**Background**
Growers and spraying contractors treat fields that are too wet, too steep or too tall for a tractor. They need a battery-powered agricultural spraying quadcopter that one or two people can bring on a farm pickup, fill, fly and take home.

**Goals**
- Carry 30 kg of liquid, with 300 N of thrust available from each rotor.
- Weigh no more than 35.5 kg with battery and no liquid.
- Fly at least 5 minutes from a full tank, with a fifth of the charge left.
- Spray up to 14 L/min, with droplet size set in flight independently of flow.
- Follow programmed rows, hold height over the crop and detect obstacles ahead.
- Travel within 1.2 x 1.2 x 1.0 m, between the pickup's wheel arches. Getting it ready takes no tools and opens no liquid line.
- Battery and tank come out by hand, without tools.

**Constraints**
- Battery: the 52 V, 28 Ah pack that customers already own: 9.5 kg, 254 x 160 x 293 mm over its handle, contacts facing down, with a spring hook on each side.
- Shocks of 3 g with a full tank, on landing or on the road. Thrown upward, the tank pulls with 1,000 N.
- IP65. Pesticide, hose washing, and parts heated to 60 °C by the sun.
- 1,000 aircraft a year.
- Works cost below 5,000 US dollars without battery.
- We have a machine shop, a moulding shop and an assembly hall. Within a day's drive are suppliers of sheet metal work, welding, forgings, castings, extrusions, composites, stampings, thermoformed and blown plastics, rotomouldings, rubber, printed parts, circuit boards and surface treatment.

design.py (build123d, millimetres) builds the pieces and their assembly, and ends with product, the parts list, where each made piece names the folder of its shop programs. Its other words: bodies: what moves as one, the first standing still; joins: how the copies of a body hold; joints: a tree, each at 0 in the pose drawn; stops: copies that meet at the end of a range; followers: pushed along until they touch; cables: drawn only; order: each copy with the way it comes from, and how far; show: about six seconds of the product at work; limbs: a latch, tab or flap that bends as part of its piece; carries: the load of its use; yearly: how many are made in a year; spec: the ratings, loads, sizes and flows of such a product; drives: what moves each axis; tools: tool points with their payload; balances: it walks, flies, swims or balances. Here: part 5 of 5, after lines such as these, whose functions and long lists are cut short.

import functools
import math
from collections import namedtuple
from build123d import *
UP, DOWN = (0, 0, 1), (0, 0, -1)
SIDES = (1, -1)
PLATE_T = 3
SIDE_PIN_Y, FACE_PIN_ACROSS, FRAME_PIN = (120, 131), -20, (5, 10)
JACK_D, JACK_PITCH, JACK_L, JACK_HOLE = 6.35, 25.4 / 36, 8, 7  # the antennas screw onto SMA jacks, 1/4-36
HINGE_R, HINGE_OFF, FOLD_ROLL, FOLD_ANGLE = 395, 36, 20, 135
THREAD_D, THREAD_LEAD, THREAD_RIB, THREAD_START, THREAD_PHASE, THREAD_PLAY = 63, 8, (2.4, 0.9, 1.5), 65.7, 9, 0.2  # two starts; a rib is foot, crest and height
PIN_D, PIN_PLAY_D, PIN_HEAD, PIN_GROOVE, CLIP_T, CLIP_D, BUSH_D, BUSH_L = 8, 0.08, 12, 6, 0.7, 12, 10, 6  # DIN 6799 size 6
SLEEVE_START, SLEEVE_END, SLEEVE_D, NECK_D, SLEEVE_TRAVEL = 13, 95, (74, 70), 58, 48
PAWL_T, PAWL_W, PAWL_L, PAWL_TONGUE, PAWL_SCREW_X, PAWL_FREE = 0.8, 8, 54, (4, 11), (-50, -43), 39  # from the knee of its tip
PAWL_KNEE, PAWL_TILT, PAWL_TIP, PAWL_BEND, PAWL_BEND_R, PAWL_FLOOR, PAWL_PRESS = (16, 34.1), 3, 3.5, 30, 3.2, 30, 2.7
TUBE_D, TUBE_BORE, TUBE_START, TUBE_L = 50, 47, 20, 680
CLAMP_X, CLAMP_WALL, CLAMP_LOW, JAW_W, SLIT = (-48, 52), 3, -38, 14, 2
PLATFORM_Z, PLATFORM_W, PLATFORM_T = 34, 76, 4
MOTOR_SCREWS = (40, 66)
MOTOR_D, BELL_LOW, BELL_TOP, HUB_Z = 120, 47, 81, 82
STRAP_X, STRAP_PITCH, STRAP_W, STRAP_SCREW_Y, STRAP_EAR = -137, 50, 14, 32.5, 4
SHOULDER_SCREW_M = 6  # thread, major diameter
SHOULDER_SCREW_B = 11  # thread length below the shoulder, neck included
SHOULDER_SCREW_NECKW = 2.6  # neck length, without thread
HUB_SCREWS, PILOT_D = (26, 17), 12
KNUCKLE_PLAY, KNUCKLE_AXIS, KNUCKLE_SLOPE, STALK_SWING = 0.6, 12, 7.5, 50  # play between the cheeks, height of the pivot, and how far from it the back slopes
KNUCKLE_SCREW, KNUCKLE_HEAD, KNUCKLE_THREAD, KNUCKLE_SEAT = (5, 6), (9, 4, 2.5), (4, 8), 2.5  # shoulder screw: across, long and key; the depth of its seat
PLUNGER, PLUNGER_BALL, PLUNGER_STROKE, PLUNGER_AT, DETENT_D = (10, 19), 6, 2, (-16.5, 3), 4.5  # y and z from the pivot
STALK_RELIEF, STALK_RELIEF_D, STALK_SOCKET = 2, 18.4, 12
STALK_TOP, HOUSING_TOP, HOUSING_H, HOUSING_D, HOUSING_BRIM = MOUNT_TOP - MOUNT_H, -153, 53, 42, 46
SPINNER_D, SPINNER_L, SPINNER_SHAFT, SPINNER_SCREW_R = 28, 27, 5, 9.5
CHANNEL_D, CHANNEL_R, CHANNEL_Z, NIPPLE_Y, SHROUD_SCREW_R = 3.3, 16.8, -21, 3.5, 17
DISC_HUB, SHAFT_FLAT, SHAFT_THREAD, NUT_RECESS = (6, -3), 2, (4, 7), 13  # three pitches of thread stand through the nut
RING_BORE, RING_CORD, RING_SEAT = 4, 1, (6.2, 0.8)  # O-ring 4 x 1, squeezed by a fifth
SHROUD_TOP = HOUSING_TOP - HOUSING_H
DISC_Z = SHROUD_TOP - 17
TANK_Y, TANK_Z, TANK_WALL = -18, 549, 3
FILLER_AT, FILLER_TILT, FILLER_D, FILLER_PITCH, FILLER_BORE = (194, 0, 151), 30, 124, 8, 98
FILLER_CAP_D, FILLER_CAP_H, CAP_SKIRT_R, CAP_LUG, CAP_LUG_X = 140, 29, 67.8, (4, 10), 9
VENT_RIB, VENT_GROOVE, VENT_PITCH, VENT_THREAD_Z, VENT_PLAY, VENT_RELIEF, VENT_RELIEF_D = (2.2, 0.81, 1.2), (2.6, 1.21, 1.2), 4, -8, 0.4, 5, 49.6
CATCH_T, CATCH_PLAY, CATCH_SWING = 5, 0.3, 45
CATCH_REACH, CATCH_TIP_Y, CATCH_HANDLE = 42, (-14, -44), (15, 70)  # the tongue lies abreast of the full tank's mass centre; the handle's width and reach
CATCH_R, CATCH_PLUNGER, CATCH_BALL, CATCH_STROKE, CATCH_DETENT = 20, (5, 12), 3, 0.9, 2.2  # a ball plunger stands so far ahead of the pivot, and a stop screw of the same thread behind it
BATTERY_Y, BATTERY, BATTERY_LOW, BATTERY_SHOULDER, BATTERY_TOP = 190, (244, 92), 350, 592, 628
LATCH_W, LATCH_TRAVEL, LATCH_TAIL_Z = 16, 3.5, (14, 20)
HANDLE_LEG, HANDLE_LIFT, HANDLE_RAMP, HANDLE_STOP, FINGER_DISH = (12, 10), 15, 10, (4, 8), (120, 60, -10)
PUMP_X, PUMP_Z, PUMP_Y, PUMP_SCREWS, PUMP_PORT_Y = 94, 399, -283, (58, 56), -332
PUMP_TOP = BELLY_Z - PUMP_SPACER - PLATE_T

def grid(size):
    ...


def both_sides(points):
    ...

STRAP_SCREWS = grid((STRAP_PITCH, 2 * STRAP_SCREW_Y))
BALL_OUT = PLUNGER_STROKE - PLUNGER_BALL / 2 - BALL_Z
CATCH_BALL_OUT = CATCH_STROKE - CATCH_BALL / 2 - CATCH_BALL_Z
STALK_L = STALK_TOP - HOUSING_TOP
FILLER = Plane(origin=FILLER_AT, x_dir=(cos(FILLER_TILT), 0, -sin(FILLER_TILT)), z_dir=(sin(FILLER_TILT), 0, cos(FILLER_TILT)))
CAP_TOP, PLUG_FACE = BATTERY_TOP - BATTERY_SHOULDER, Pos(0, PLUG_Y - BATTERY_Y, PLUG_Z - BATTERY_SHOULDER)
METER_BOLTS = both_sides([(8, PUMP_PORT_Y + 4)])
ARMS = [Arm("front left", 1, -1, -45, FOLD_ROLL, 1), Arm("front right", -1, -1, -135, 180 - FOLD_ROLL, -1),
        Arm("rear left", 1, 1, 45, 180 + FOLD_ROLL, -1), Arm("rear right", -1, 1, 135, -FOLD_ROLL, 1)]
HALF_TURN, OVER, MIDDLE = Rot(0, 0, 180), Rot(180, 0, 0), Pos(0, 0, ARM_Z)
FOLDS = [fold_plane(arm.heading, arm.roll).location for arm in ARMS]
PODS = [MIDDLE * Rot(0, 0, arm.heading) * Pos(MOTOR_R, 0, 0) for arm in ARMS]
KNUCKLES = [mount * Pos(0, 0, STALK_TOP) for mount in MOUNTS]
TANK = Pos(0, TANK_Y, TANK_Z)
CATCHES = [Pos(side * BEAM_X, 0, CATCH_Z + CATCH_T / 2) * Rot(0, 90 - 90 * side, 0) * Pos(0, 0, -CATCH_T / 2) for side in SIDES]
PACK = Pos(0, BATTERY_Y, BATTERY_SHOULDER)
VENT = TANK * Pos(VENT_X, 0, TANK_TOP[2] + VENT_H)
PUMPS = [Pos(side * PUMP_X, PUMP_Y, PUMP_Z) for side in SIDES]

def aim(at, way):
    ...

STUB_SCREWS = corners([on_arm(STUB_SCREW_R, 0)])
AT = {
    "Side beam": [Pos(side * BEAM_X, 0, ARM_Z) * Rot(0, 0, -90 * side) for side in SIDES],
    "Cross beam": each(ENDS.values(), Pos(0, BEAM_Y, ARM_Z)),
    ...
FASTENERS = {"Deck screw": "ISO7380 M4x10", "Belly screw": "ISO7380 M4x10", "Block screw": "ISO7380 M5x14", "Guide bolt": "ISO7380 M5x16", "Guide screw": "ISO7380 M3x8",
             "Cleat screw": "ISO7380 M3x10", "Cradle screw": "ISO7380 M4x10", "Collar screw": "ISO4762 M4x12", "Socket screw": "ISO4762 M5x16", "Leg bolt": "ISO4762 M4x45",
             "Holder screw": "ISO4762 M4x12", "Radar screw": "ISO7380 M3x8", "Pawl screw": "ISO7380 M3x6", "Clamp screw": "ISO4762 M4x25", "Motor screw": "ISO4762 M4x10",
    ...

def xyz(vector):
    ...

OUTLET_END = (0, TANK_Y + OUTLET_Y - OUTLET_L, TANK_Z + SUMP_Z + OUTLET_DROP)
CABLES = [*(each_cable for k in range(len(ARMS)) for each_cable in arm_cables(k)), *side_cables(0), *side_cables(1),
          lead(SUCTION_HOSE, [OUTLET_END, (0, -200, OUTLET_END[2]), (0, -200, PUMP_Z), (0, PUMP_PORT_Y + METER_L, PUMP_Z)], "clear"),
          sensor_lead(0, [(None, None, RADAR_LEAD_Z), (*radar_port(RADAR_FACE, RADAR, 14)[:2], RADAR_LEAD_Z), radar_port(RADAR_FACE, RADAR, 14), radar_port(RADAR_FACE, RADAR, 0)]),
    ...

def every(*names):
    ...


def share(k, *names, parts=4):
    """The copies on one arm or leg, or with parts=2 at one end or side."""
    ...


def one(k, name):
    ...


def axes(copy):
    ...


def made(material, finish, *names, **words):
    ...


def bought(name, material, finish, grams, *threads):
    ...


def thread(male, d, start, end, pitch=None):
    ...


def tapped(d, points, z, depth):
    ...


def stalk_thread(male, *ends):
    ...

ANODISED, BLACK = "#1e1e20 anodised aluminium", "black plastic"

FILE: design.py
A2, BLACK_A2 = ({"material": "stainless steel 304", "finish": finish} for finish in ("stainless steel", "blackened steel"))
BRIGHT_SCREWS = ("Deck screw", "Block screw", "Cleat screw", "Cradle screw", "Leg bolt", "Radar screw", "Clevis screw")
MOTOR = "brushless outrunner motor 111 x 18, 95 rpm/V, 14S, 6 kW peak, with N42SH magnets in a steel flux ring, on two 6002-2RS bearings"
CONTROLLER_UNIT = "potted motor speed controller 14S, 80 A, 150 A for 10 s, with tube saddles and lead boot"
SPINNER = "sealed brushless atomiser motor 28 x 27, 14S, 300 W, 16000 rpm, with its driver"
PUMP = "brushless motor with diaphragm pump head, 8 L/min, 44 to 61 V, 80 W, with its driver"

BATTERY_PACK = "smart lithium polymer battery 14S 28 Ah 51.8 V, with protection board, thermistors, fuse, switch, CAN link, recessed and sealed contacts, and two spring latches that its handle draws in"
CAMERA_UNIT = "720p camera with Ethernet video outlet and two LED lamps, 12 V 10 W"
BALL_PLUNGER = "ball plunger M10 x 19, slot, stainless steel, 20 to 40 N"
CATCH_PLUNGER_UNIT = "ball plunger M5 x 12, slot, stainless steel, 6 to 12 N"
PIECES = {
    **made("aluminium 6063-T6", ANODISED, "Side beam", "Cross beam", "Skid collar", "Radar holder"),
    **made("aluminium 6061-T6", ANODISED, "Root block", "Motor clamp", "Nose deck", "Nose belly plate", "Tail deck", "Tail belly plate", "Hub", "Hub plate", "Atomiser plate", "Pump plate", "Cover cleat", "Tank catch"),
    **made("aluminium 6061-T6", "#303033 anodised aluminium", "Leg A", "Leg B", "Skid", "Skid splice", "Brace"),
    **made("aluminium 6063-T6", ANODISED, "Stalk knuckle", threads=stalk_thread(False, (0, 1))),
    **made("aluminium 6061-T6", "aluminium", "Blade eye"),
    **made("aluminium 6061-T6", ANODISED, "Stalk", threads=stalk_thread(True, (0, 1), (-STALK_L, -1))),
    **made("aluminium 6061-T6", ANODISED, "Atomiser housing", threads=stalk_thread(False, (0, -1))),
    **made("aluminium 5052-H32", ANODISED, "Stalk clevis"),
    **made("aluminium 5052-H32", "#a9abae anodised aluminium", "Camera bracket"),
    **made("aluminium A380", "black paint", "Leg socket", "Fold stub", "Fold plug", "Lock sleeve"),
    **made("stainless steel 303", "stainless steel", "Hinge pin", "Catch bush"),
    **made("stainless spring steel 301", "blackened steel", "Sleeve pawl", flexible=True),
    **made("PA6-GF30", BLACK, "Battery guide", "Cradle", "Brace tee", "Controller strap", "Lamp cap", "Atomiser shroud", "Atomiser disc"),
    **made("PBT-GF30", "#2c2c2e plastic", "Blade CW", "Blade CCW"),
    **made("ASA", "#f5260c plastic", "Canopy", "Rear cover"),
    **made("ASA", BLACK, "Nose tray", "Tail tray", "Nose panel", "Tail panel"),
    **made("HDPE", "#e9e9ec plastic", "Tank"),
    **made("PP", BLACK, "Filler cap"),  # its warning is hot-stamped in yellow, and not drawn
    **made("PP", "#e9e9ec plastic", "Vent cap", "Strainer"),
    **made("rubber EPDM", "black rubber", "Tank pad", "Cradle liner"),
    **made("foam", "black foam", "Foot sleeve", "Damping pad"),
    **made("foam", "black foam", "Filler gasket", "Vent gasket", "Socket gasket"),  # closed-cell EPDM
    **made("FR4", "green", "Distribution board"),
    **{name: {"bought": size, **(A2 if name in BRIGHT_SCREWS else BLACK_A2)} for name, size in FASTENERS.items()},
    **{name: {"bought": "ISO10511 M4", **BLACK_A2} for name in ("Leg nut", "Disc nut", "Tray nut", "Camera nut")},
    "Pump nut": {"bought": "CLINCH M4", "material": "mild steel S235", "finish": "zinc steel"},
    "Frame pin": bought("slotted spring pin ISO 8752 5 x 10, heavy duty, 17.54 kN", "spring steel", "zinc flake steel", 1),
    "Tube pin": bought("slotted spring pin ISO 8752 4 x 8, heavy duty, stainless", "stainless spring steel 301", "stainless steel", 0.5),
    "Spout seal": {"bought": f"ORING {RING_BORE}x{RING_CORD}", "material": "rubber FKM", "finish": "black rubber"},
    "Channel plug": {"bought": "ISO4026 M4x4", **BLACK_A2},  # set in thread sealant, as is the stalk; the sealant is not drawn
    "Pin clip": {"bought": f"DIN6799 {PIN_GROOVE}", **BLACK_A2},
    "Hinge bush": bought("wrapped composite bush 8 x 10 x 6", "mild steel strip with sintered bronze and PTFE lining", "tin-plated steel", 1.3),
    "Root bush": bought("wrapped composite bush 8 x 10 x 12", "mild steel strip with sintered bronze and PTFE lining", "tin-plated steel", 2.6),
    "Pump spacer": bought("aluminium round spacer M4 x 20, plain, outside 8", "aluminium", ANODISED, 2),
    "Pivot screw": bought("shoulder screw 8 x 25, M6, ISO 7379, 12.9", "alloy steel 12.9", "zinc flake steel", 17.1,
                          thread(True, SHOULDER_SCREW_M, (0, 0, -SHOULDER_SCREW_NECKW), (0, 0, -SHOULDER_SCREW_B))),
    "Knuckle screw": bought("shoulder screw 5 x 6, M4, 12.9", "alloy steel 12.9", "zinc flake steel", 3.4, thread(True, KNUCKLE_THREAD[0], (0, 0, -2), (0, 0, -KNUCKLE_THREAD[1]))),
    "Plunger body": bought(BALL_PLUNGER, "stainless steel 303", "stainless steel", 8.9, thread(True, PLUNGER[0], (0, 0, -PLUNGER[1]), (0, 0, 0))),
    "Plunger ball": bought(BALL_PLUNGER, "stainless steel 420", "hardened steel", 0.9),
    "Catch plunger body": bought(CATCH_PLUNGER_UNIT, "stainless steel 303", "stainless steel", 1.4, thread(True, CATCH_PLUNGER[0], (0, 0, -CATCH_PLUNGER[1]), (0, 0, 0))),  # set flush, with threadlocker
    "Catch plunger ball": bought(CATCH_PLUNGER_UNIT, "stainless steel 420", "hardened steel", 0.11),
    "Wave washer": bought("wave spring washer DIN137 B 8.4 x 15 x 0.8, for M8", "spring steel", "zinc steel", 0.762),
    "Friction washer": bought("nylon friction washer 8.2 x 24 x 0.5 for folding propellers", "PA6", BLACK, 0.25),
    "Hose bush": bought("nylon cable bush 19 x 22, flanged", "PA6", BLACK, 2.5),
    "Lead gland": bought("split sealing plug for a 4 mm lead in an 8 mm hole", "rubber FKM", "black rubber", 0.6),
    "Window edging": bought("rubber edge channel for a 2.5 mm wall, 130 long", "rubber EPDM", "black rubber", 0.7),
    "Slot edging": bought("rubber edge channel for a 3 mm wall, 135 long", "rubber EPDM", "black rubber", 0.7),
    **{name: bought("self-adhesive closed-cell EPDM tape 2.5 x 3", "foam", "black foam", 1.5) for name in ("Canopy seal", "Rear cover seal")},
    "Vent valve": bought("duckbill vent valve for an 8 mm hole", "silicone", "#e9e9ec plastic", 0.5),
    "Warning label": bought("printed outdoor warning label 16 x 40 x 0.25, self-adhesive", "PC", "#f2c500 plastic", 0.2),
    "Arm tube": bought("roll-wrapped carbon fibre tube 50 x 47 x 680, cut and drilled", "carbon fibre", "#38383b plastic", 240),
    "Motor base": bought(MOTOR, "aluminium", ANODISED, 220, *tapped(4, grid(MOTOR_SCREWS), PLATFORM_Z, 8.5)),
    "Motor stator": bought(MOTOR, "electrical steel M270-35A", "dark steel", 540),
    "Motor winding": bought(MOTOR, "copper", "copper", 300),
    "Motor bell": bought(MOTOR, "aluminium", ANODISED, 200, *tapped(4, grid(HUB_SCREWS), HUB_Z, -9)),
    "Motor flux ring": bought(MOTOR, "mild steel S235", "#1e1e20 paint", 140),
    "Motor magnets": bought(MOTOR, "neodymium magnet", "nickel", 90),
    "Motor bearing outer ring": bought(MOTOR, "bearing steel 100Cr6", "steel", 21),
    "Motor bearing inner ring": bought(MOTOR, "bearing steel 100Cr6", "steel", 9),
    "Motor circlip": bought(MOTOR, "spring steel", "blackened steel", 1),
    "Speed controller": bought(CONTROLLER_UNIT, "aluminium", ANODISED, 300, *tapped(3, [(STRAP_X + x, y) for x, y in STRAP_SCREWS], SLIT / 2, 8)),
    "Controller boot": bought(CONTROLLER_UNIT, "silicone", "black rubber", 1.2),
    "Tip lamp": bought("LED navigation lamp 5 V 2 W for a 50 mm tube", "PC", "#8a8d90 plastic", 25),
    "Hose nipple": bought("barbed check valve M5 with sealing ring, 0.3 bar, for hose of 5 mm bore", "stainless steel 316", "stainless steel", 2, thread(True, 5, (0, 0, 0), (0, 0, -5))),
    "Atomiser motor": bought(SPINNER, "aluminium", ANODISED, 58, *tapped(2.5, both_sides([(SPINNER_SCREW_R, 0)]), 0, 5)),
    "Atomiser rotor": bought(SPINNER, "stainless steel 420", "steel", 22, thread(True, SHAFT_THREAD[0], *((0, 0, DISC_Z + DISC_HUB[1] - SHROUD_TOP - z) for z in (0, SHAFT_THREAD[1])))),
    "Tail lamp": bought("three-colour LED status lamp 12 V 2 W", "PC", "#55575a plastic", 20),
    "Outlet grommet": bought("tank grommet 19 x 25 x 3", "rubber EPDM", "black rubber", 4),
    "Lead grommet": bought("push-in grommet 8 x 12 x 3", "rubber EPDM", "black rubber", 1),
    "Hose grommet": bought("push-in grommet 10 x 14 x 2.5", "rubber EPDM", "black rubber", 1),
    "Tank outlet": bought("push-in tank elbow with filter and self-sealing coupling of 12 mm bore, for 16 mm hose", "acetal (POM)", BLACK, 30),
    "Battery case": bought(BATTERY_PACK, "PC-ABS V0", "#bfc1c4 plastic", 1243),
    "Battery cells": bought(BATTERY_PACK, "lithium polymer cells", "aluminium", 8200),
    "Battery latch": bought(BATTERY_PACK, "PA6-GF30", BLACK, 7),
    "Battery handle": bought(BATTERY_PACK, "PA6-GF30", BLACK, 42),
    "Plug seal": bought(BATTERY_PACK, "foam", "black foam", 1),
    "Battery socket": bought("potted anti-spark battery socket, four 8 mm pins and CAN, 300 A, 600 A for 10 s", "PA6-GF30 V0", BLACK, 200),
    "Socket mount": bought("silicone damping grommet 6 x 11 x 4", "silicone", "black rubber", 1),
    "Mount sleeve": bought("flanged spacer sleeve M4, 6 x 8", "stainless steel 304", "stainless steel", 2),
    # A terminal with its lug and boot, and a plug with its socket, are each drawn as one piece; only the board's half is soldered
    "Main terminal": bought("25-pin board power terminal 300 A with cable lug and sealing boot", "brass", "black rubber", 24),
    "Motor terminal": bought("16-pin board power terminal 180 A with cable lug and sealing boot", "brass", "black rubber", 13),
    "Spray plug": bought("M12 hybrid plug and board socket, 63 V 12 A and two signal pins, IP67", "PA6 V0", BLACK, 12),
    "Small plug": bought("M8 plug and board socket, four pins, 30 V 4 A, IP67", "PA6 V0", BLACK, 5),
    "Motor plug": bought("sealed 7 mm bullet plug and socket, keyed by pole, 150 A", "PA6 V0", BLACK, 14),
    "Lead plug": bought("sealed in-line plug and socket, keyed, 60 V 8 A and two signal pins", "PA6 V0", BLACK, 4),
    "Signal plug": bought("sealed in-line plug and socket, keyed, four signal pins", "PA6 V0", BLACK, 2),
    "Hose union": bought("push-in union for 8 mm hose", "acetal (POM)", BLACK, 5),
    "Flight controller": bought("spraying flight controller with inertial sensors, compass and barometer, 12 V 5 W", "aluminium", ANODISED, 90),
    "CAN hub": bought("CAN hub 12 V, five ports", "ABS", BLACK, 40),
    "RTK receiver": bought("dual-antenna RTK satellite receiver 12 V 2 W", "aluminium", ANODISED, 50),
    "Radio receiver": bought("2.4 GHz control and video radio with Ethernet video inlet, 12 V 4 W", "aluminium", ANODISED, 30),
    "Antenna socket": bought("knurled press-in SMA bulkhead jack with flange, sealed, on its coaxial lead", "brass", "gold", 4, thread(True, JACK_D, (0, 0, -PLATE_T), (0, 0, -PLATE_T - JACK_L), JACK_PITCH)),
    "RTK antenna": bought("helical satellite antenna with an SMA plug in its foot", "ASA", BLACK, 45, thread(False, JACK_D, (0, 0, 0), (0, 0, JACK_L + 0.5), JACK_PITCH)),
    "Radio antenna": bought("2.4 GHz whip antenna with an SMA plug in its foot", "TPU", BLACK, 10, thread(False, JACK_D, (0, 0, 0), (0, 0, -JACK_L - 0.5), JACK_PITCH)),
    "Obstacle radar": bought("24 GHz obstacle radar 12 V 3 W", "PC", BLACK, 130),
    "Terrain radar": bought("24 GHz terrain radar 12 V 2 W", "PC", BLACK, 70),
    "Camera": bought(CAMERA_UNIT, "aluminium", ANODISED, 150),
    "Camera lens": bought(CAMERA_UNIT, "glass", "#b9bec4 glass", 3),
    "Pump": bought(PUMP, "PP-GF30", BLACK, 330),
    "Pump rotor": bought(PUMP, "steel", "steel", 110),
    "Flow meter": bought("flow meter 1 to 30 L/min, 12 V, with two outlets", "PP-GF30", BLACK, 70, *tapped(4, [(x, y - PUMP_PORT_Y) for x, y in METER_BOLTS], PUMP_TOP - PUMP_Z, -9)),
    "Hose tee": bought("push-in tee for 8 mm hose, with a screw lug", "acetal (POM)", BLACK, 10),
}


def blades_of(k):
    return share(k // 2, "Blade CW" if ARMS[k].spin < 0 else "Blade CCW", parts=2)


def leg_of(k):
    return one(k // 2, "Leg A" if ARMS[k].sx == ARMS[k].sy else "Leg B")


def hinge(name, on, moves, plane, **words):
    return {"name": name, "type": "hinge", "on": on, "moves": moves, "at": xyz(plane.origin), "axis": xyz(plane.z_dir), **words}


def screwed(body, on, plane, pitch, turn, **words):
    return hinge(body, on, body, plane, range=[0, turn], pitch=pitch, comes_out=True, **words) | {"type": "screw"}


def slide(body, on, plane, travel, **words):
    return hinge(body, on, body, plane, range=[0, travel], **words) | {"type": "slide"}


MOTOR_FIXED, MOTOR_TURNING = ("Motor base", "Motor stator", "Motor winding", "Motor bearing outer ring"), ("Motor bell", "Motor flux ring", "Motor magnets", "Motor bearing inner ring", "Motor circlip")
ATOMISER = ("Stalk knuckle", "Knuckle screw", "Plunger body", "Stalk", "Atomiser housing", "Channel plug", "Hose nipple", "Lead gland", "Atomiser motor", "Atomiser shroud", "Spout seal", "Shroud screw")
SLEEVE_TURN = 360 * SLEEVE_TRAVEL / THREAD_LEAD  # it leaves its thread after a turn and a half, and slides the rest
BLADE_SWING, BLADE_SPLAY = (-129, 141), (8, 12)  # a blade swings back and ahead until it meets the hub; stowed, the front blades clear the filler and the rear ones the front sleeves


def couplings(k):
    """Those by an arm's fold, and those over its atomiser."""
    return [*share(k, "Motor plug", "Signal plug"), one(k, "Lead plug"), one(k, "Hose union")], [one(k + 4, "Lead plug"), one(k + 4, "Hose union")]


def stowed(arm):
    """Blades swung back along the arm, a little outboard, and the sleeve run off its stub. A rear atomiser is pushed aside by hand, and passes the front leg 19 clear."""
    blades = {f"{arm.name} blade {n}": 90 * way - BLADE_SPLAY[arm.sy > 0] * arm.sx * arm.sy for n, way in zip("AB", SIDES)}
    return blades | {f"{arm.name} sleeve": SLEEVE_TURN} | ({f"{arm.name} stalk": STALK_SWING} if arm.sy > 0 else {})


BODIES = {"frame": [], "tank": every("Tank", "Strainer", "Outlet grommet", "Tank outlet"), "filler cap": every("Filler cap", "Filler gasket"), "vent cap": every("Vent cap", "Vent valve", "Vent gasket"),
          "battery": every("Battery case", "Battery cells", "Plug seal"), "battery handle": every("Battery handle"),
          "left latch": ["Battery latch-1"], "right latch": ["Battery latch-2"], "left pump": ["Pump rotor-1"], "right pump": ["Pump rotor-2"]}
# The tank's hose is uncoupled at its elbow before the tank is lifted out
JOINTS = [slide("tank", "frame", Plane(TANK), 450, comes_out=True, after={"left catch": CATCH_SWING, "right catch": CATCH_SWING}, holds_by=["Tank catch-1", "Tank-1"]),
          slide("battery", "frame", Plane(PACK), 260, comes_out=True, after={"battery handle": HANDLE_LIFT, "left latch": LATCH_TRAVEL, "right latch": LATCH_TRAVEL}, holds_by=["Battery latch-1", "Battery guide-1"]),
          slide("battery handle", "battery", Plane(PACK * Pos(0, 0, CAP_TOP)), HANDLE_LIFT, holds_by="hand"),
          screwed("filler cap", "tank", axes("Filler cap-1"), FILLER_PITCH, 4 * 360), screwed("vent cap", "tank", axes("Vent cap-1"), VENT_PITCH, 3 * 360)]
STOPS = [{"joint": "tank", "at": 0, "between": ["Tank-1", "Tank pad-1"]}, {"joint": "battery", "at": 0, "between": ["Battery case-1", "Battery guide-1"]},
         *({"joint": "battery handle", "at": at, "between": every("Battery handle", "Battery case")} for at in (0, HANDLE_LIFT))]
JOINS = [["Flight controller-1", "Damping pad-1", "glue"], ["Damping pad-1", "Nose deck-1", "glue"], ["Nose panel-1", "Canopy-1", "glue"], ["Tail panel-1", "Rear cover-1", "glue"],
         ["Canopy seal-1", "Canopy-1", "glue"], ["Rear cover seal-1", "Rear cover-1", "glue"], ["Socket gasket-1", "Battery socket-1", "glue"], ["Plug seal-1", "Battery case-1", "glue"],
         ["Tail lamp-1", "Tail panel-1", "glue"], ["Radar holder-1", "Brace-1", "clamp"], ["Strainer-1", "Tank-1", "rests"], ["Filler gasket-1", "Filler cap-1", "snap"],
         ["Vent gasket-1", "Vent cap-1", "snap"], ["Vent valve-1", "Vent cap-1", "snap"], ["Outlet grommet-1", "Tank-1", "snap"], ["Tank outlet-1", "Outlet grommet-1", "press"],
         *([edging, plate, "snap"] for edging, plate in zip(every("Slot edging"), every("Nose deck", "Nose belly plate", "Pump plate"))),
         *([nut, "Pump plate-1", "press"] for nut in every("Pump nut")),
         *([label, under, "glue"] for label, under in zip(every("Warning label"), every("Nose deck", "Nose deck", "Tail deck", "Tail deck"))),
         *([plug, "Distribution board-1", "solder"] for plug in every("Main terminal", "Motor terminal", "Spray plug", "Small plug"))]
DRIVES, LIMBS, FOLLOWERS = [], [], []
for k, side in enumerate(("left", "right")):
    JOINS += [[one(k, "Tank pad"), one(k, "Side beam"), "glue"], [one(k, "Lead grommet"), "Nose belly plate-1", "snap"], [one(k, "Socket mount"), "Battery socket-1", "snap"],
              [one(k, "Hose grommet"), "Nose tray-1", "snap"], [one(k, "Antenna socket"), "Nose deck-1", "press"], [one(k + 2, "Antenna socket"), "Nose belly plate-1", "press"]]
    latch = [one(k, "Battery latch"), "Battery case-1"]
    JOINTS += [hinge(f"{side} pump", "frame", f"{side} pump", Plane(origin=PUMPS[k].position, z_dir=(0, 1, 0))),
               slide(f"{side} latch", "battery", Plane(origin=PACK.position + Vector(SIDES[k] * BATTERY[0] / 2, 0, LATCH_TAIL_Z[0]), z_dir=(-SIDES[k], 0, 0)), LATCH_TRAVEL, holds_by=latch)]
    FOLLOWERS.append({"joint": f"{side} latch", "between": [latch[0], "Battery handle-1"], "toward": -1})
    STOPS += [{"joint": f"{side} latch", "at": at, "between": latch} for at in (0, LATCH_TRAVEL)]
    DRIVES.append({"joint": f"{side} pump", "by": share(k, "Pump", "Pump rotor", parts=2), "rated": 0.2, "peak": 0.4, "speed": 3000 * 6})
    catch, ball, detent = f"{side} catch", f"{side} catch detent", share(k, "Catch plunger ball", "Tank catch", parts=2)
    BODIES[ball], BODIES[catch] = ([copy] for copy in detent)
    JOINTS += [hinge(catch, "frame", catch, Plane(CATCHES[k]), range=[0, CATCH_SWING], holds_by=detent),
               slide(ball, "frame", Plane(AT["Catch plunger ball"][k] * OVER), CATCH_STROKE) | {"range": [round(end - CATCH_BALL_OUT, 3) for end in (0, CATCH_STROKE)]}]
    FOLLOWERS.append({"joint": ball, "between": detent, "toward": -1})
    STOPS += [{"joint": catch, "at": at, "between": share(k, "Tank catch", "Catch stop screw", parts=2)} for at in (0, CATCH_SWING)]
for k, arm in enumerate(ARMS):
    boom, sleeve, rotor, disc, fold, stalk, ball = (f"{arm.name} {part}" for part in ("arm", "sleeve", "rotor", "atomiser", "fold", "stalk", "detent"))
    rear, pawl = arm.sy > 0, share(k, "Sleeve pawl", "Lock sleeve")
    BODIES[boom] = share(k, "Fold plug", "Hinge bush", "Arm tube", "Tube pin", "Motor clamp", "Clamp screw", *MOTOR_FIXED, "Motor screw", "Speed controller", "Controller boot", "Controller strap",
                         "Strap screw", "Tip lamp", "Lamp cap", "Cap screw", "Atomiser plate", "Hose bush", "Stalk clevis", "Clevis screw") + sum(couplings(k), [])
    BODIES[sleeve] = share(k, "Lock sleeve")
    BODIES[rotor] = share(k, *MOTOR_TURNING, "Hub", "Hub plate", "Hub screw", "Wave washer", "Friction washer", "Pivot screw")
    BODIES[disc] = share(k, "Atomiser rotor", "Atomiser disc", "Disc nut")
    ready = stowed(arm) if rear else stowed(arm) | stowed(ARMS[k + 2]) | {f"{ARMS[k + 2].name} fold": FOLD_ANGLE}  # the rear arm folds first
    cradled = [one(k, "Arm tube"), one((k + 2) % 4, "Cradle liner")]
    holder = share(k, "Lock sleeve", "Fold stub")  # these hold the arm open; folded, its tube is held by the lips of a cradle's liner
    JOINTS += [hinge(fold, "frame", boom, Plane(FOLDS[k] * Pos(0, HINGE_OFF)), range=[0, FOLD_ANGLE], after=ready, holds_by=holder),
               screwed(sleeve, boom, Plane(FOLDS[k] * Rot(0, 90, 0)), THREAD_LEAD, SLEEVE_TURN, after={f"{arm.name} pawl": PAWL_PRESS}, holds_by=pawl), hinge(rotor, boom, rotor, Plane(PODS[k]))]
    BODIES[stalk], BODIES[ball] = share(k, *ATOMISER), share(k, "Plunger ball")
    detent, ends = share(k, "Plunger ball", "Stalk clevis"), [round(end - BALL_OUT, 3) for end in (0, PLUNGER_STROKE)]
    JOINTS += [hinge(stalk, boom, stalk, Plane(KNUCKLES[k] * aim((0, 0, KNUCKLE_AXIS), (1, 0, 0))), range=[0, STALK_SWING], holds_by=detent),
               slide(ball, stalk, Plane(AT["Plunger ball"][k] * OVER), PLUNGER_STROKE) | {"range": ends}, hinge(disc, stalk, disc, Plane(PODS[k]))]
    FOLLOWERS.append({"joint": ball, "between": detent, "toward": -1})
    STOPS += [{"joint": stalk, "at": at, "between": share(k, "Stalk knuckle", "Stalk clevis")} for at in (0, STALK_SWING)]
    STOPS += [{"joint": sleeve, "at": 0, "between": holder}, {"joint": fold, "at": 0, "between": share(k, "Fold plug", "Fold stub")}, {"joint": fold, "at": FOLD_ANGLE, "between": cradled}]
    leaf = axes(pawl[0])
    LIMBS.append({"name": f"{arm.name} pawl", "of": pawl[0], "box": [[-PAWL_FREE, -PAWL_W, -PAWL_W], [PAWL_W] * 3],
                  "at": xyz(leaf.from_local_coords((-PAWL_FREE, 0, 0))), "axis": xyz(leaf.y_dir), "range": [0, PAWL_PRESS]})
    for n, (name, copy, eye, bush) in enumerate(zip(stowed(arm), blades_of(k), share(k, "Blade eye"), share(k, "Root bush"))):
        BODIES[name] = [copy, eye, bush]
        JOINS += [[copy, eye, "overmould"], [bush, eye, "press"]]
        JOINTS.append(hinge(name, rotor, name, axes(copy), range=sorted(arm.spin * end for end in BLADE_SWING), holds_by=[share(k, "Wave washer")[n], eye]))
    DRIVES += [{"joint": rotor, "by": share(k, "Motor base", "Motor bell"), "rated": 8, "peak": 15, "speed": 4900 * 6},
               {"joint": disc, "by": share(k, "Atomiser motor", "Atomiser rotor"), "rated": 0.16, "peak": 0.24, "speed": 16000 * 6}]
    end, pinned = ("Nose", "Tail")[rear], [one(k % 2, "Side beam")] * len(SIDE_PIN_Y) + [one(k, "Root block")]
    for n, plate in ((k, f"{end} deck-1"), (k + 4, f"{end} belly plate-1")):
        JOINS += [[pin, part, "press"] for pin, under in zip(share(n, "Frame pin", parts=8), pinned) for part in (plate, under)]
    JOINS += [[*share(k, "Arm tube", "Fold plug"), "glue"], *([part, one(k, "Fold plug"), "press"] for part in share(k, "Hinge bush", "Tube pin")), [*share(k, "Cradle liner", "Cradle"), "glue"],
              [*share(k, "Atomiser motor", "Atomiser housing"), "glue"], [*share(k, "Lead gland", "Atomiser housing"), "press"], *([edging, one(k, "Root block"), "snap"] for edging in share(k, "Window edging")),
              *([one(k, name), one(k, "Arm tube"), "clamp"] for name in ("Motor clamp", "Controller strap", "Speed controller", "Lamp cap")),
              [one(k, "Foot sleeve"), leg_of(k), "overmould"], [one(k, "Skid splice"), one(k % 2, "Skid"), "glue"], [one(k, "Brace tee"), one(k // 2, "Brace"), "glue"],
              *([one(k, "Skid collar"), tube_end, "clamp"] for tube_end in (leg_of(k), one(k % 2, "Skid")))]


def put(copies, way=None, travel=0):
    copies = [copies] if isinstance(copies, str) else copies
    return {"put": copies, **({"from": xyz(way), "travel": travel} if way else {})}


def driven(copies, travel=50):
    """Screws, nuts and the like come in along their own axes, one step for each direction."""
    ways = {}
    for copy in copies:
        ways.setdefault(tuple(xyz(axes(copy).z_dir)), []).append(copy)
    return [put(group, way, travel) for way, group in ways.items()]


def group(name, *steps):
    return {"group": name, "steps": list(steps)}


def leg_steps(k):
    name, up = f"{ARMS[k].name} leg", axes(one(k, "Leg socket")).z_dir
    return [group(name, put(leg_of(k)), put(one(k, "Foot sleeve")) | {"in_place": "poured"}, put(one(k, "Brace tee"), up, 220), put(one(k, "Leg socket"), up, 50),
                  *driven(share(k, "Leg bolt")), *driven(share(k, "Leg nut"))),
            put(one(k, "Skid splice"), (0, ARMS[k].sy, 0), 70), put(one(k, "Skid collar"), (0, ARMS[k].sy, 0), 80), put(f"@{name}", (0, ARMS[k].sy, 0), 80), *driven(share(k, "Collar screw"))]


def block_group(k):
    return group(f"{ARMS[k].name} block", put(one(k, "Root block")), *driven(share(k, "Window edging"), 10))


def stub_steps(k):
    name = f"{ARMS[k].name} stub"
    return [group(name, put(one(k, "Fold stub")), *driven(share(k, "Sleeve pawl"), 15), *driven(share(k, "Pawl screw"))), put(f"@{name}", axes(one(k, "Fold stub")).x_dir, 60)]


def arm_steps(k):
    name, pod = ARMS[k].name, Plane(PODS[k])
    out, screws, washers, (inner, outer) = pod.x_dir, share(k, "Shroud screw"), share(k, "Friction washer"), couplings(k)
    head = group(f"{name} atomiser head", put(one(k, "Atomiser shroud")), put(share(k, "Atomiser motor", "Atomiser rotor"), UP, 40), *driven(screws[:2]), put(one(k, "Spout seal"), UP, 10))
    # Stalk and knuckle are screwed on over the loose ends of the hose and the lead, which are coupled in the tube only afterwards.
    atomiser = group(f"{name} atomiser", put(one(k, "Atomiser housing")), *driven(share(k, "Channel plug", "Hose nipple")), head, put(f"@{head['group']}", DOWN, 40), *driven(screws[2:]),
                     put(one(k, "Lead gland"), UP, 30), put(one(k, "Atomiser disc"), DOWN, 30), *driven(share(k, "Disc nut")), put(one(k, "Stalk"), UP, 20), put(one(k, "Stalk knuckle"), UP, 20))
    motor = group(f"{name} pod", put(one(k, "Motor clamp")), put(share(k, *MOTOR_FIXED, *MOTOR_TURNING), UP, 30), *driven(share(k, "Motor screw")))
    boom = group(f"{name} arm", put(one(k, "Fold plug")), *driven(share(k, "Hinge bush"), 20), put(one(k, "Arm tube"), out, 80), *driven(share(k, "Tube pin"), 20),
                 {"put": share(k, "Lock sleeve"), "path": [xyz(out * 2 * THREAD_LEAD), xyz(out * TUBE_L)], "lead": THREAD_LEAD, "at": xyz(FOLDS[k].position)},
                 motor, put(f"@{motor['group']}", out, 150), put(one(k, "Hose bush"), DOWN, 40), *driven(share(k, "Clamp screw")),
                 put(one(k, "Atomiser plate"), DOWN, 30), put(one(k, "Stalk clevis"), DOWN, 30), *driven(share(k, "Clevis screw")),
                 put(share(k, "Speed controller", "Controller boot"), UP, 60), put(one(k, "Controller strap"), DOWN, 40), *driven(share(k, "Strap screw")),
                 put(inner, -out, 220), put(outer, out, 200), put(one(k, "Tip lamp"), out, 30), put(one(k, "Lamp cap"), out, 40), *driven(share(k, "Cap screw")))
    blades = [group(f"{name} blade {n}", put(eye), put(blade, UP, 20), put(bush, DOWN, 20)) for n, blade, eye, bush in zip("AB", blades_of(k), share(k, "Blade eye"), share(k, "Root bush"))]
    return [boom, put(f"@{boom['group']}", out, 100), *driven(share(k, "Hinge pin")), put(one(k, "Pin clip"), -axes(one(k, "Pin clip")).x_dir, 15),
            atomiser, put(f"@{atomiser['group']}", DOWN, 30), *driven(share(k, "Knuckle screw")), put(share(k, "Plunger body", "Plunger ball"), -axes(one(k, "Plunger body")).z_dir, 60),
            put(one(k, "Hub"), UP, 20), *driven(share(k, "Hub screw")), put(washers[::2], UP, 30), put(share(k, "Wave washer"), UP, 30), *blades, put([f"@{blade['group']}" for blade in blades], UP, 40),
            put(washers[1::2], UP, 20), put(one(k, "Hub plate"), UP, 20), *driven(share(k, "Pivot screw"))]


LEFT, RIGHT, FORE = (1, 0, 0), (-1, 0, 0), (0, -1, 0)
BLOCK_GROUPS = [block_group(k) for k in range(len(ARMS))]
BLOCK_NAMES = [f"@{block['group']}" for block in BLOCK_GROUPS]
UPPER_SCREWS, LOWER_SCREWS = every("Block screw")[:-len(STUB_SCREWS)], every("Block screw")[-len(STUB_SCREWS):]
ORDER = [
    *(group(f"{side} skid", put(one(k, "Skid")), *leg_steps(k), *leg_steps(k + 2)) for k, side in enumerate(("left", "right"))),
    group("front brace", put("Brace-1"), put("Radar holder-1", LEFT, 240), *driven(every("Holder screw")), *driven(every("Obstacle radar", "Terrain radar")), *driven(every("Radar screw"))),
    put("@left skid"), put(["@front brace", "Brace-2"], RIGHT, 40), put("@right skid", RIGHT, 40),
    group("belly", put("Nose belly plate-1"), *driven(every("Antenna socket")[2:], 20), put(every("Lead grommet"), DOWN, 10), put("Slot edging-2", UP, 10)), *BLOCK_GROUPS,
    group("centre frame", put("Tail belly plate-1"), put(BLOCK_NAMES[2], UP, 20), put("Cross beam-2", UP, 80), put(BLOCK_NAMES[3], UP, 80), put(every("Side beam"), FORE, 20),
          put(BLOCK_NAMES[0], FORE, 20), put("Cross beam-1", UP, 80), put(BLOCK_NAMES[1], FORE, 140), put("@belly", DOWN, 20),
          *driven(share(1, "Frame pin", parts=2)), *driven(every("Belly screw")), *(step for k in range(len(ARMS)) for step in stub_steps(k)), *driven(LOWER_SCREWS),
          *(put(share(k, "Catch plunger body", "Catch plunger ball", parts=2), DOWN, 20) for k in range(len(SIDES)))),
    put("@centre frame", UP, 30), *driven(every("Socket screw")),
    group("board", put("Distribution board-1"), put(every("Main terminal", "Motor terminal", "Spray plug", "Small plug"), UP, 20)),
    put("Tail tray-1", UP, 120), *driven(every("Tray screw")), put(every("Tray nut")[2:], UP, 20), put("@board", UP, 100), *driven(every("Board screw")),
    group("nose tray", put("Nose tray-1"), put(every("Hose grommet"), DOWN, 10), put(every("Hose tee"), UP, 60), *driven(every("Tee screw"))), put("@nose tray", UP, 120),
    group("pump module", put("Pump plate-1"), put([*every("Pump nut"), "Slot edging-3"], UP, 10), put("Flow meter-1", DOWN, 20), *driven(every("Meter screw")), put(every("Pump spacer"), UP, 20)),
    put("@pump module", FORE, 200), *driven(every("Hanger screw"), 40), put(every("Tray nut")[:2], UP, 80),
    *(put(share(k, "Pump", "Pump rotor", parts=2), DOWN, 20) for k in range(len(SIDES))), *driven(every("Pump screw"), 30), put(every("Lead plug")[8:], (0, 1, 0), 30),
    # The frame's loom is laid now, while the root blocks are open from above; the ends for each arm hang out of its stub.
    group("deck", put("Nose deck-1"), *driven(every("Antenna socket")[:2], 20), put("Slot edging-1", UP, 10)),
    put(["@deck", "Tail deck-1"], UP, 20), *driven(share(0, "Frame pin", parts=2)), *driven([*every("Deck screw"), *UPPER_SCREWS]),
    group("socket", put("Battery socket-1"), *(put(every(name), UP, 15) for name in ("Socket mount", "Mount sleeve")), put("Socket gasket-1", UP, 20)),
    put([*every("Tank pad"), "@socket"], UP, 20), *driven(every("Battery socket screw")),
    *(step for k, arm in enumerate(ARMS) for step in (put(one(k, "Cradle"), (arm.sx, 0, 0), 20), put(one(k, "Cradle liner"), axes(one(k, "Cradle liner")).x_dir, 60))), *driven(every("Cradle screw")),
    put("Camera bracket-1", DOWN, 20), *driven(every("Bracket screw")), put(every("Camera", "Camera lens"), FORE, 60), *driven(every("Camera bolt", "Camera nut")),
    put(every("Damping pad", "CAN hub", "RTK receiver", "Radio receiver", "RTK antenna"), UP, 20), put("Flight controller-1", UP, 20), *driven(every("Box screw")), put(every("Radio antenna"), DOWN, 10),
    # Each arm is coupled to the loom as it is offered up, and its sleeve is screwed home only after it is pinned
    *(step for k in range(len(ARMS)) for step in arm_steps(k)),
    group("canopy", put("Canopy-1"), put("Nose panel-1", FORE, 20), put("Canopy seal-1", DOWN, 80)), put("@canopy", UP, 120),
    group("rear cover", put("Tail panel-1"), put("Tail lamp-1", FORE, 20), put("Rear cover-1", FORE, 200), put("Rear cover seal-1", DOWN, 80)), put("@rear cover", UP, 120),
    *driven(every("Cover screw", "Post screw"), 90), *driven(every("Cover cleat"), 20), *driven(every("Cleat screw")), put(every("Warning label"), UP, 20),
    group("filler cap", put("Filler cap-1"), put("Filler gasket-1", -FILLER.z_dir, 30)), group("vent cap", put("Vent cap-1"), put("Vent valve-1", UP, 20), put("Vent gasket-1", DOWN, 20)),
    group("tank", put("Tank-1"), put("Outlet grommet-1", DOWN, 20), put("Tank outlet-1", DOWN, 50), *driven(every("Strainer"), 80),
          put("@vent cap", UP, 3 * VENT_PITCH) | {"lead": VENT_PITCH, "at": xyz(VENT.position)},
          put("@filler cap", FILLER.z_dir, FILLER_CAP_H) | {"lead": FILLER_PITCH, "at": xyz(axes("Filler cap-1").origin)}),
    put("@tank", UP, 450),

    # Each catch is slid in under its ball, into the tank's groove.
    *(step for k, side in enumerate(SIDES) for step in ({"put": [one(k, "Tank catch")], "path": [[0, 0, -CATCH_STROKE + CATCH_PLAY], [side * 2 * CATCH_REACH, 0, 0]]},
                                                        *driven(share(k, "Catch bush", parts=2), 20), *driven(share(k, "Catch screw", "Catch stop screw", parts=2)))),
    # The two guides are screwed down round a pack, which gauges them to its socket.
    group("battery", put(every("Battery case", "Battery cells", "Battery latch", "Battery handle", "Plug seal")), put("Battery guide-1", LEFT, 20), put("Battery guide-2", RIGHT, 20)),
    put("@battery", UP, 300), *driven(every("Guide bolt", "Guide screw")),
]


def on_all(part, value):
    return {f"{arm.name} {part}": value(arm) for arm in ARMS}


def running(turns):
    return {**on_all("rotor", lambda arm: 360 * turns * arm.spin), **on_all("atomiser", lambda arm: 720 * turns), "left pump": 360 * turns, "right pump": 360 * turns}


STOW = {joint: value for arm in ARMS for joint, value in stowed(arm).items()}
product = {
    "name": "Folding spray quadcopter, 30 litres",
    "yearly": 1000,
    "pieces": PIECES,
    "bodies": BODIES,
    "joins": JOINS,
    "joints": JOINTS,
    "stops": STOPS,
    "followers": FOLLOWERS,
    "limbs": LIMBS,
    "drives": DRIVES,
    "tools": [{"on": "Tank-1", "at": [0, TANK_Y, TANK_Z - 80], "payload_kg": 30}],
    "balances": True,
    "cables": CABLES,
    "order": ORDER,
    "show": [{"move": running(5), "seconds": 3, "steady": True}, {"move": on_all("pawl", lambda arm: PAWL_PRESS), "seconds": 0.2}, {"move": STOW, "seconds": 0.9},
             {"move": on_all("pawl", lambda arm: 0), "seconds": 0.1},
             *({"move": {f"{arm.name} fold": FOLD_ANGLE for arm in pair}, "seconds": 1.1} for pair in (ARMS[2:], ARMS[:2]))],
    "carries": [{"on": ["Tank-1"], "newtons": 300}],
    "spec": {"grams": 26000 + 9500,  # the aircraft and its battery
             "volts": 52,
             "ip": 65,  # by sealed units, plugs and boots and a varnished board; the covers keep spray off them, and the nose drains by its lead slot
             "flows": [{"of": "water", "bar": 0, "in": [0, TANK_Y, TANK_Z], "out": xyz(Vector(OUTLET_END) + Vector(0, 2, 0)), "bore": 10},
                       *({"of": "water", "bar": 3, "in": xyz((pod * Pos(0, NIPPLE_Y, HOUSING_TOP - STALK_SOCKET + 9)).position),
                          "out": xyz((pod * Pos(0, CHANNEL_R, SHROUD_TOP - 11)).position), "bore": 2.5} for pod in PODS)],
             "loads": [*({"on": copy, "newtons": 300, "way": UP} for copy in every("Motor clamp")),
                       {"on": "Tank-1", "newtons": 1000, "way": UP}]},  # the full tank thrown against its catches at 3 g
}
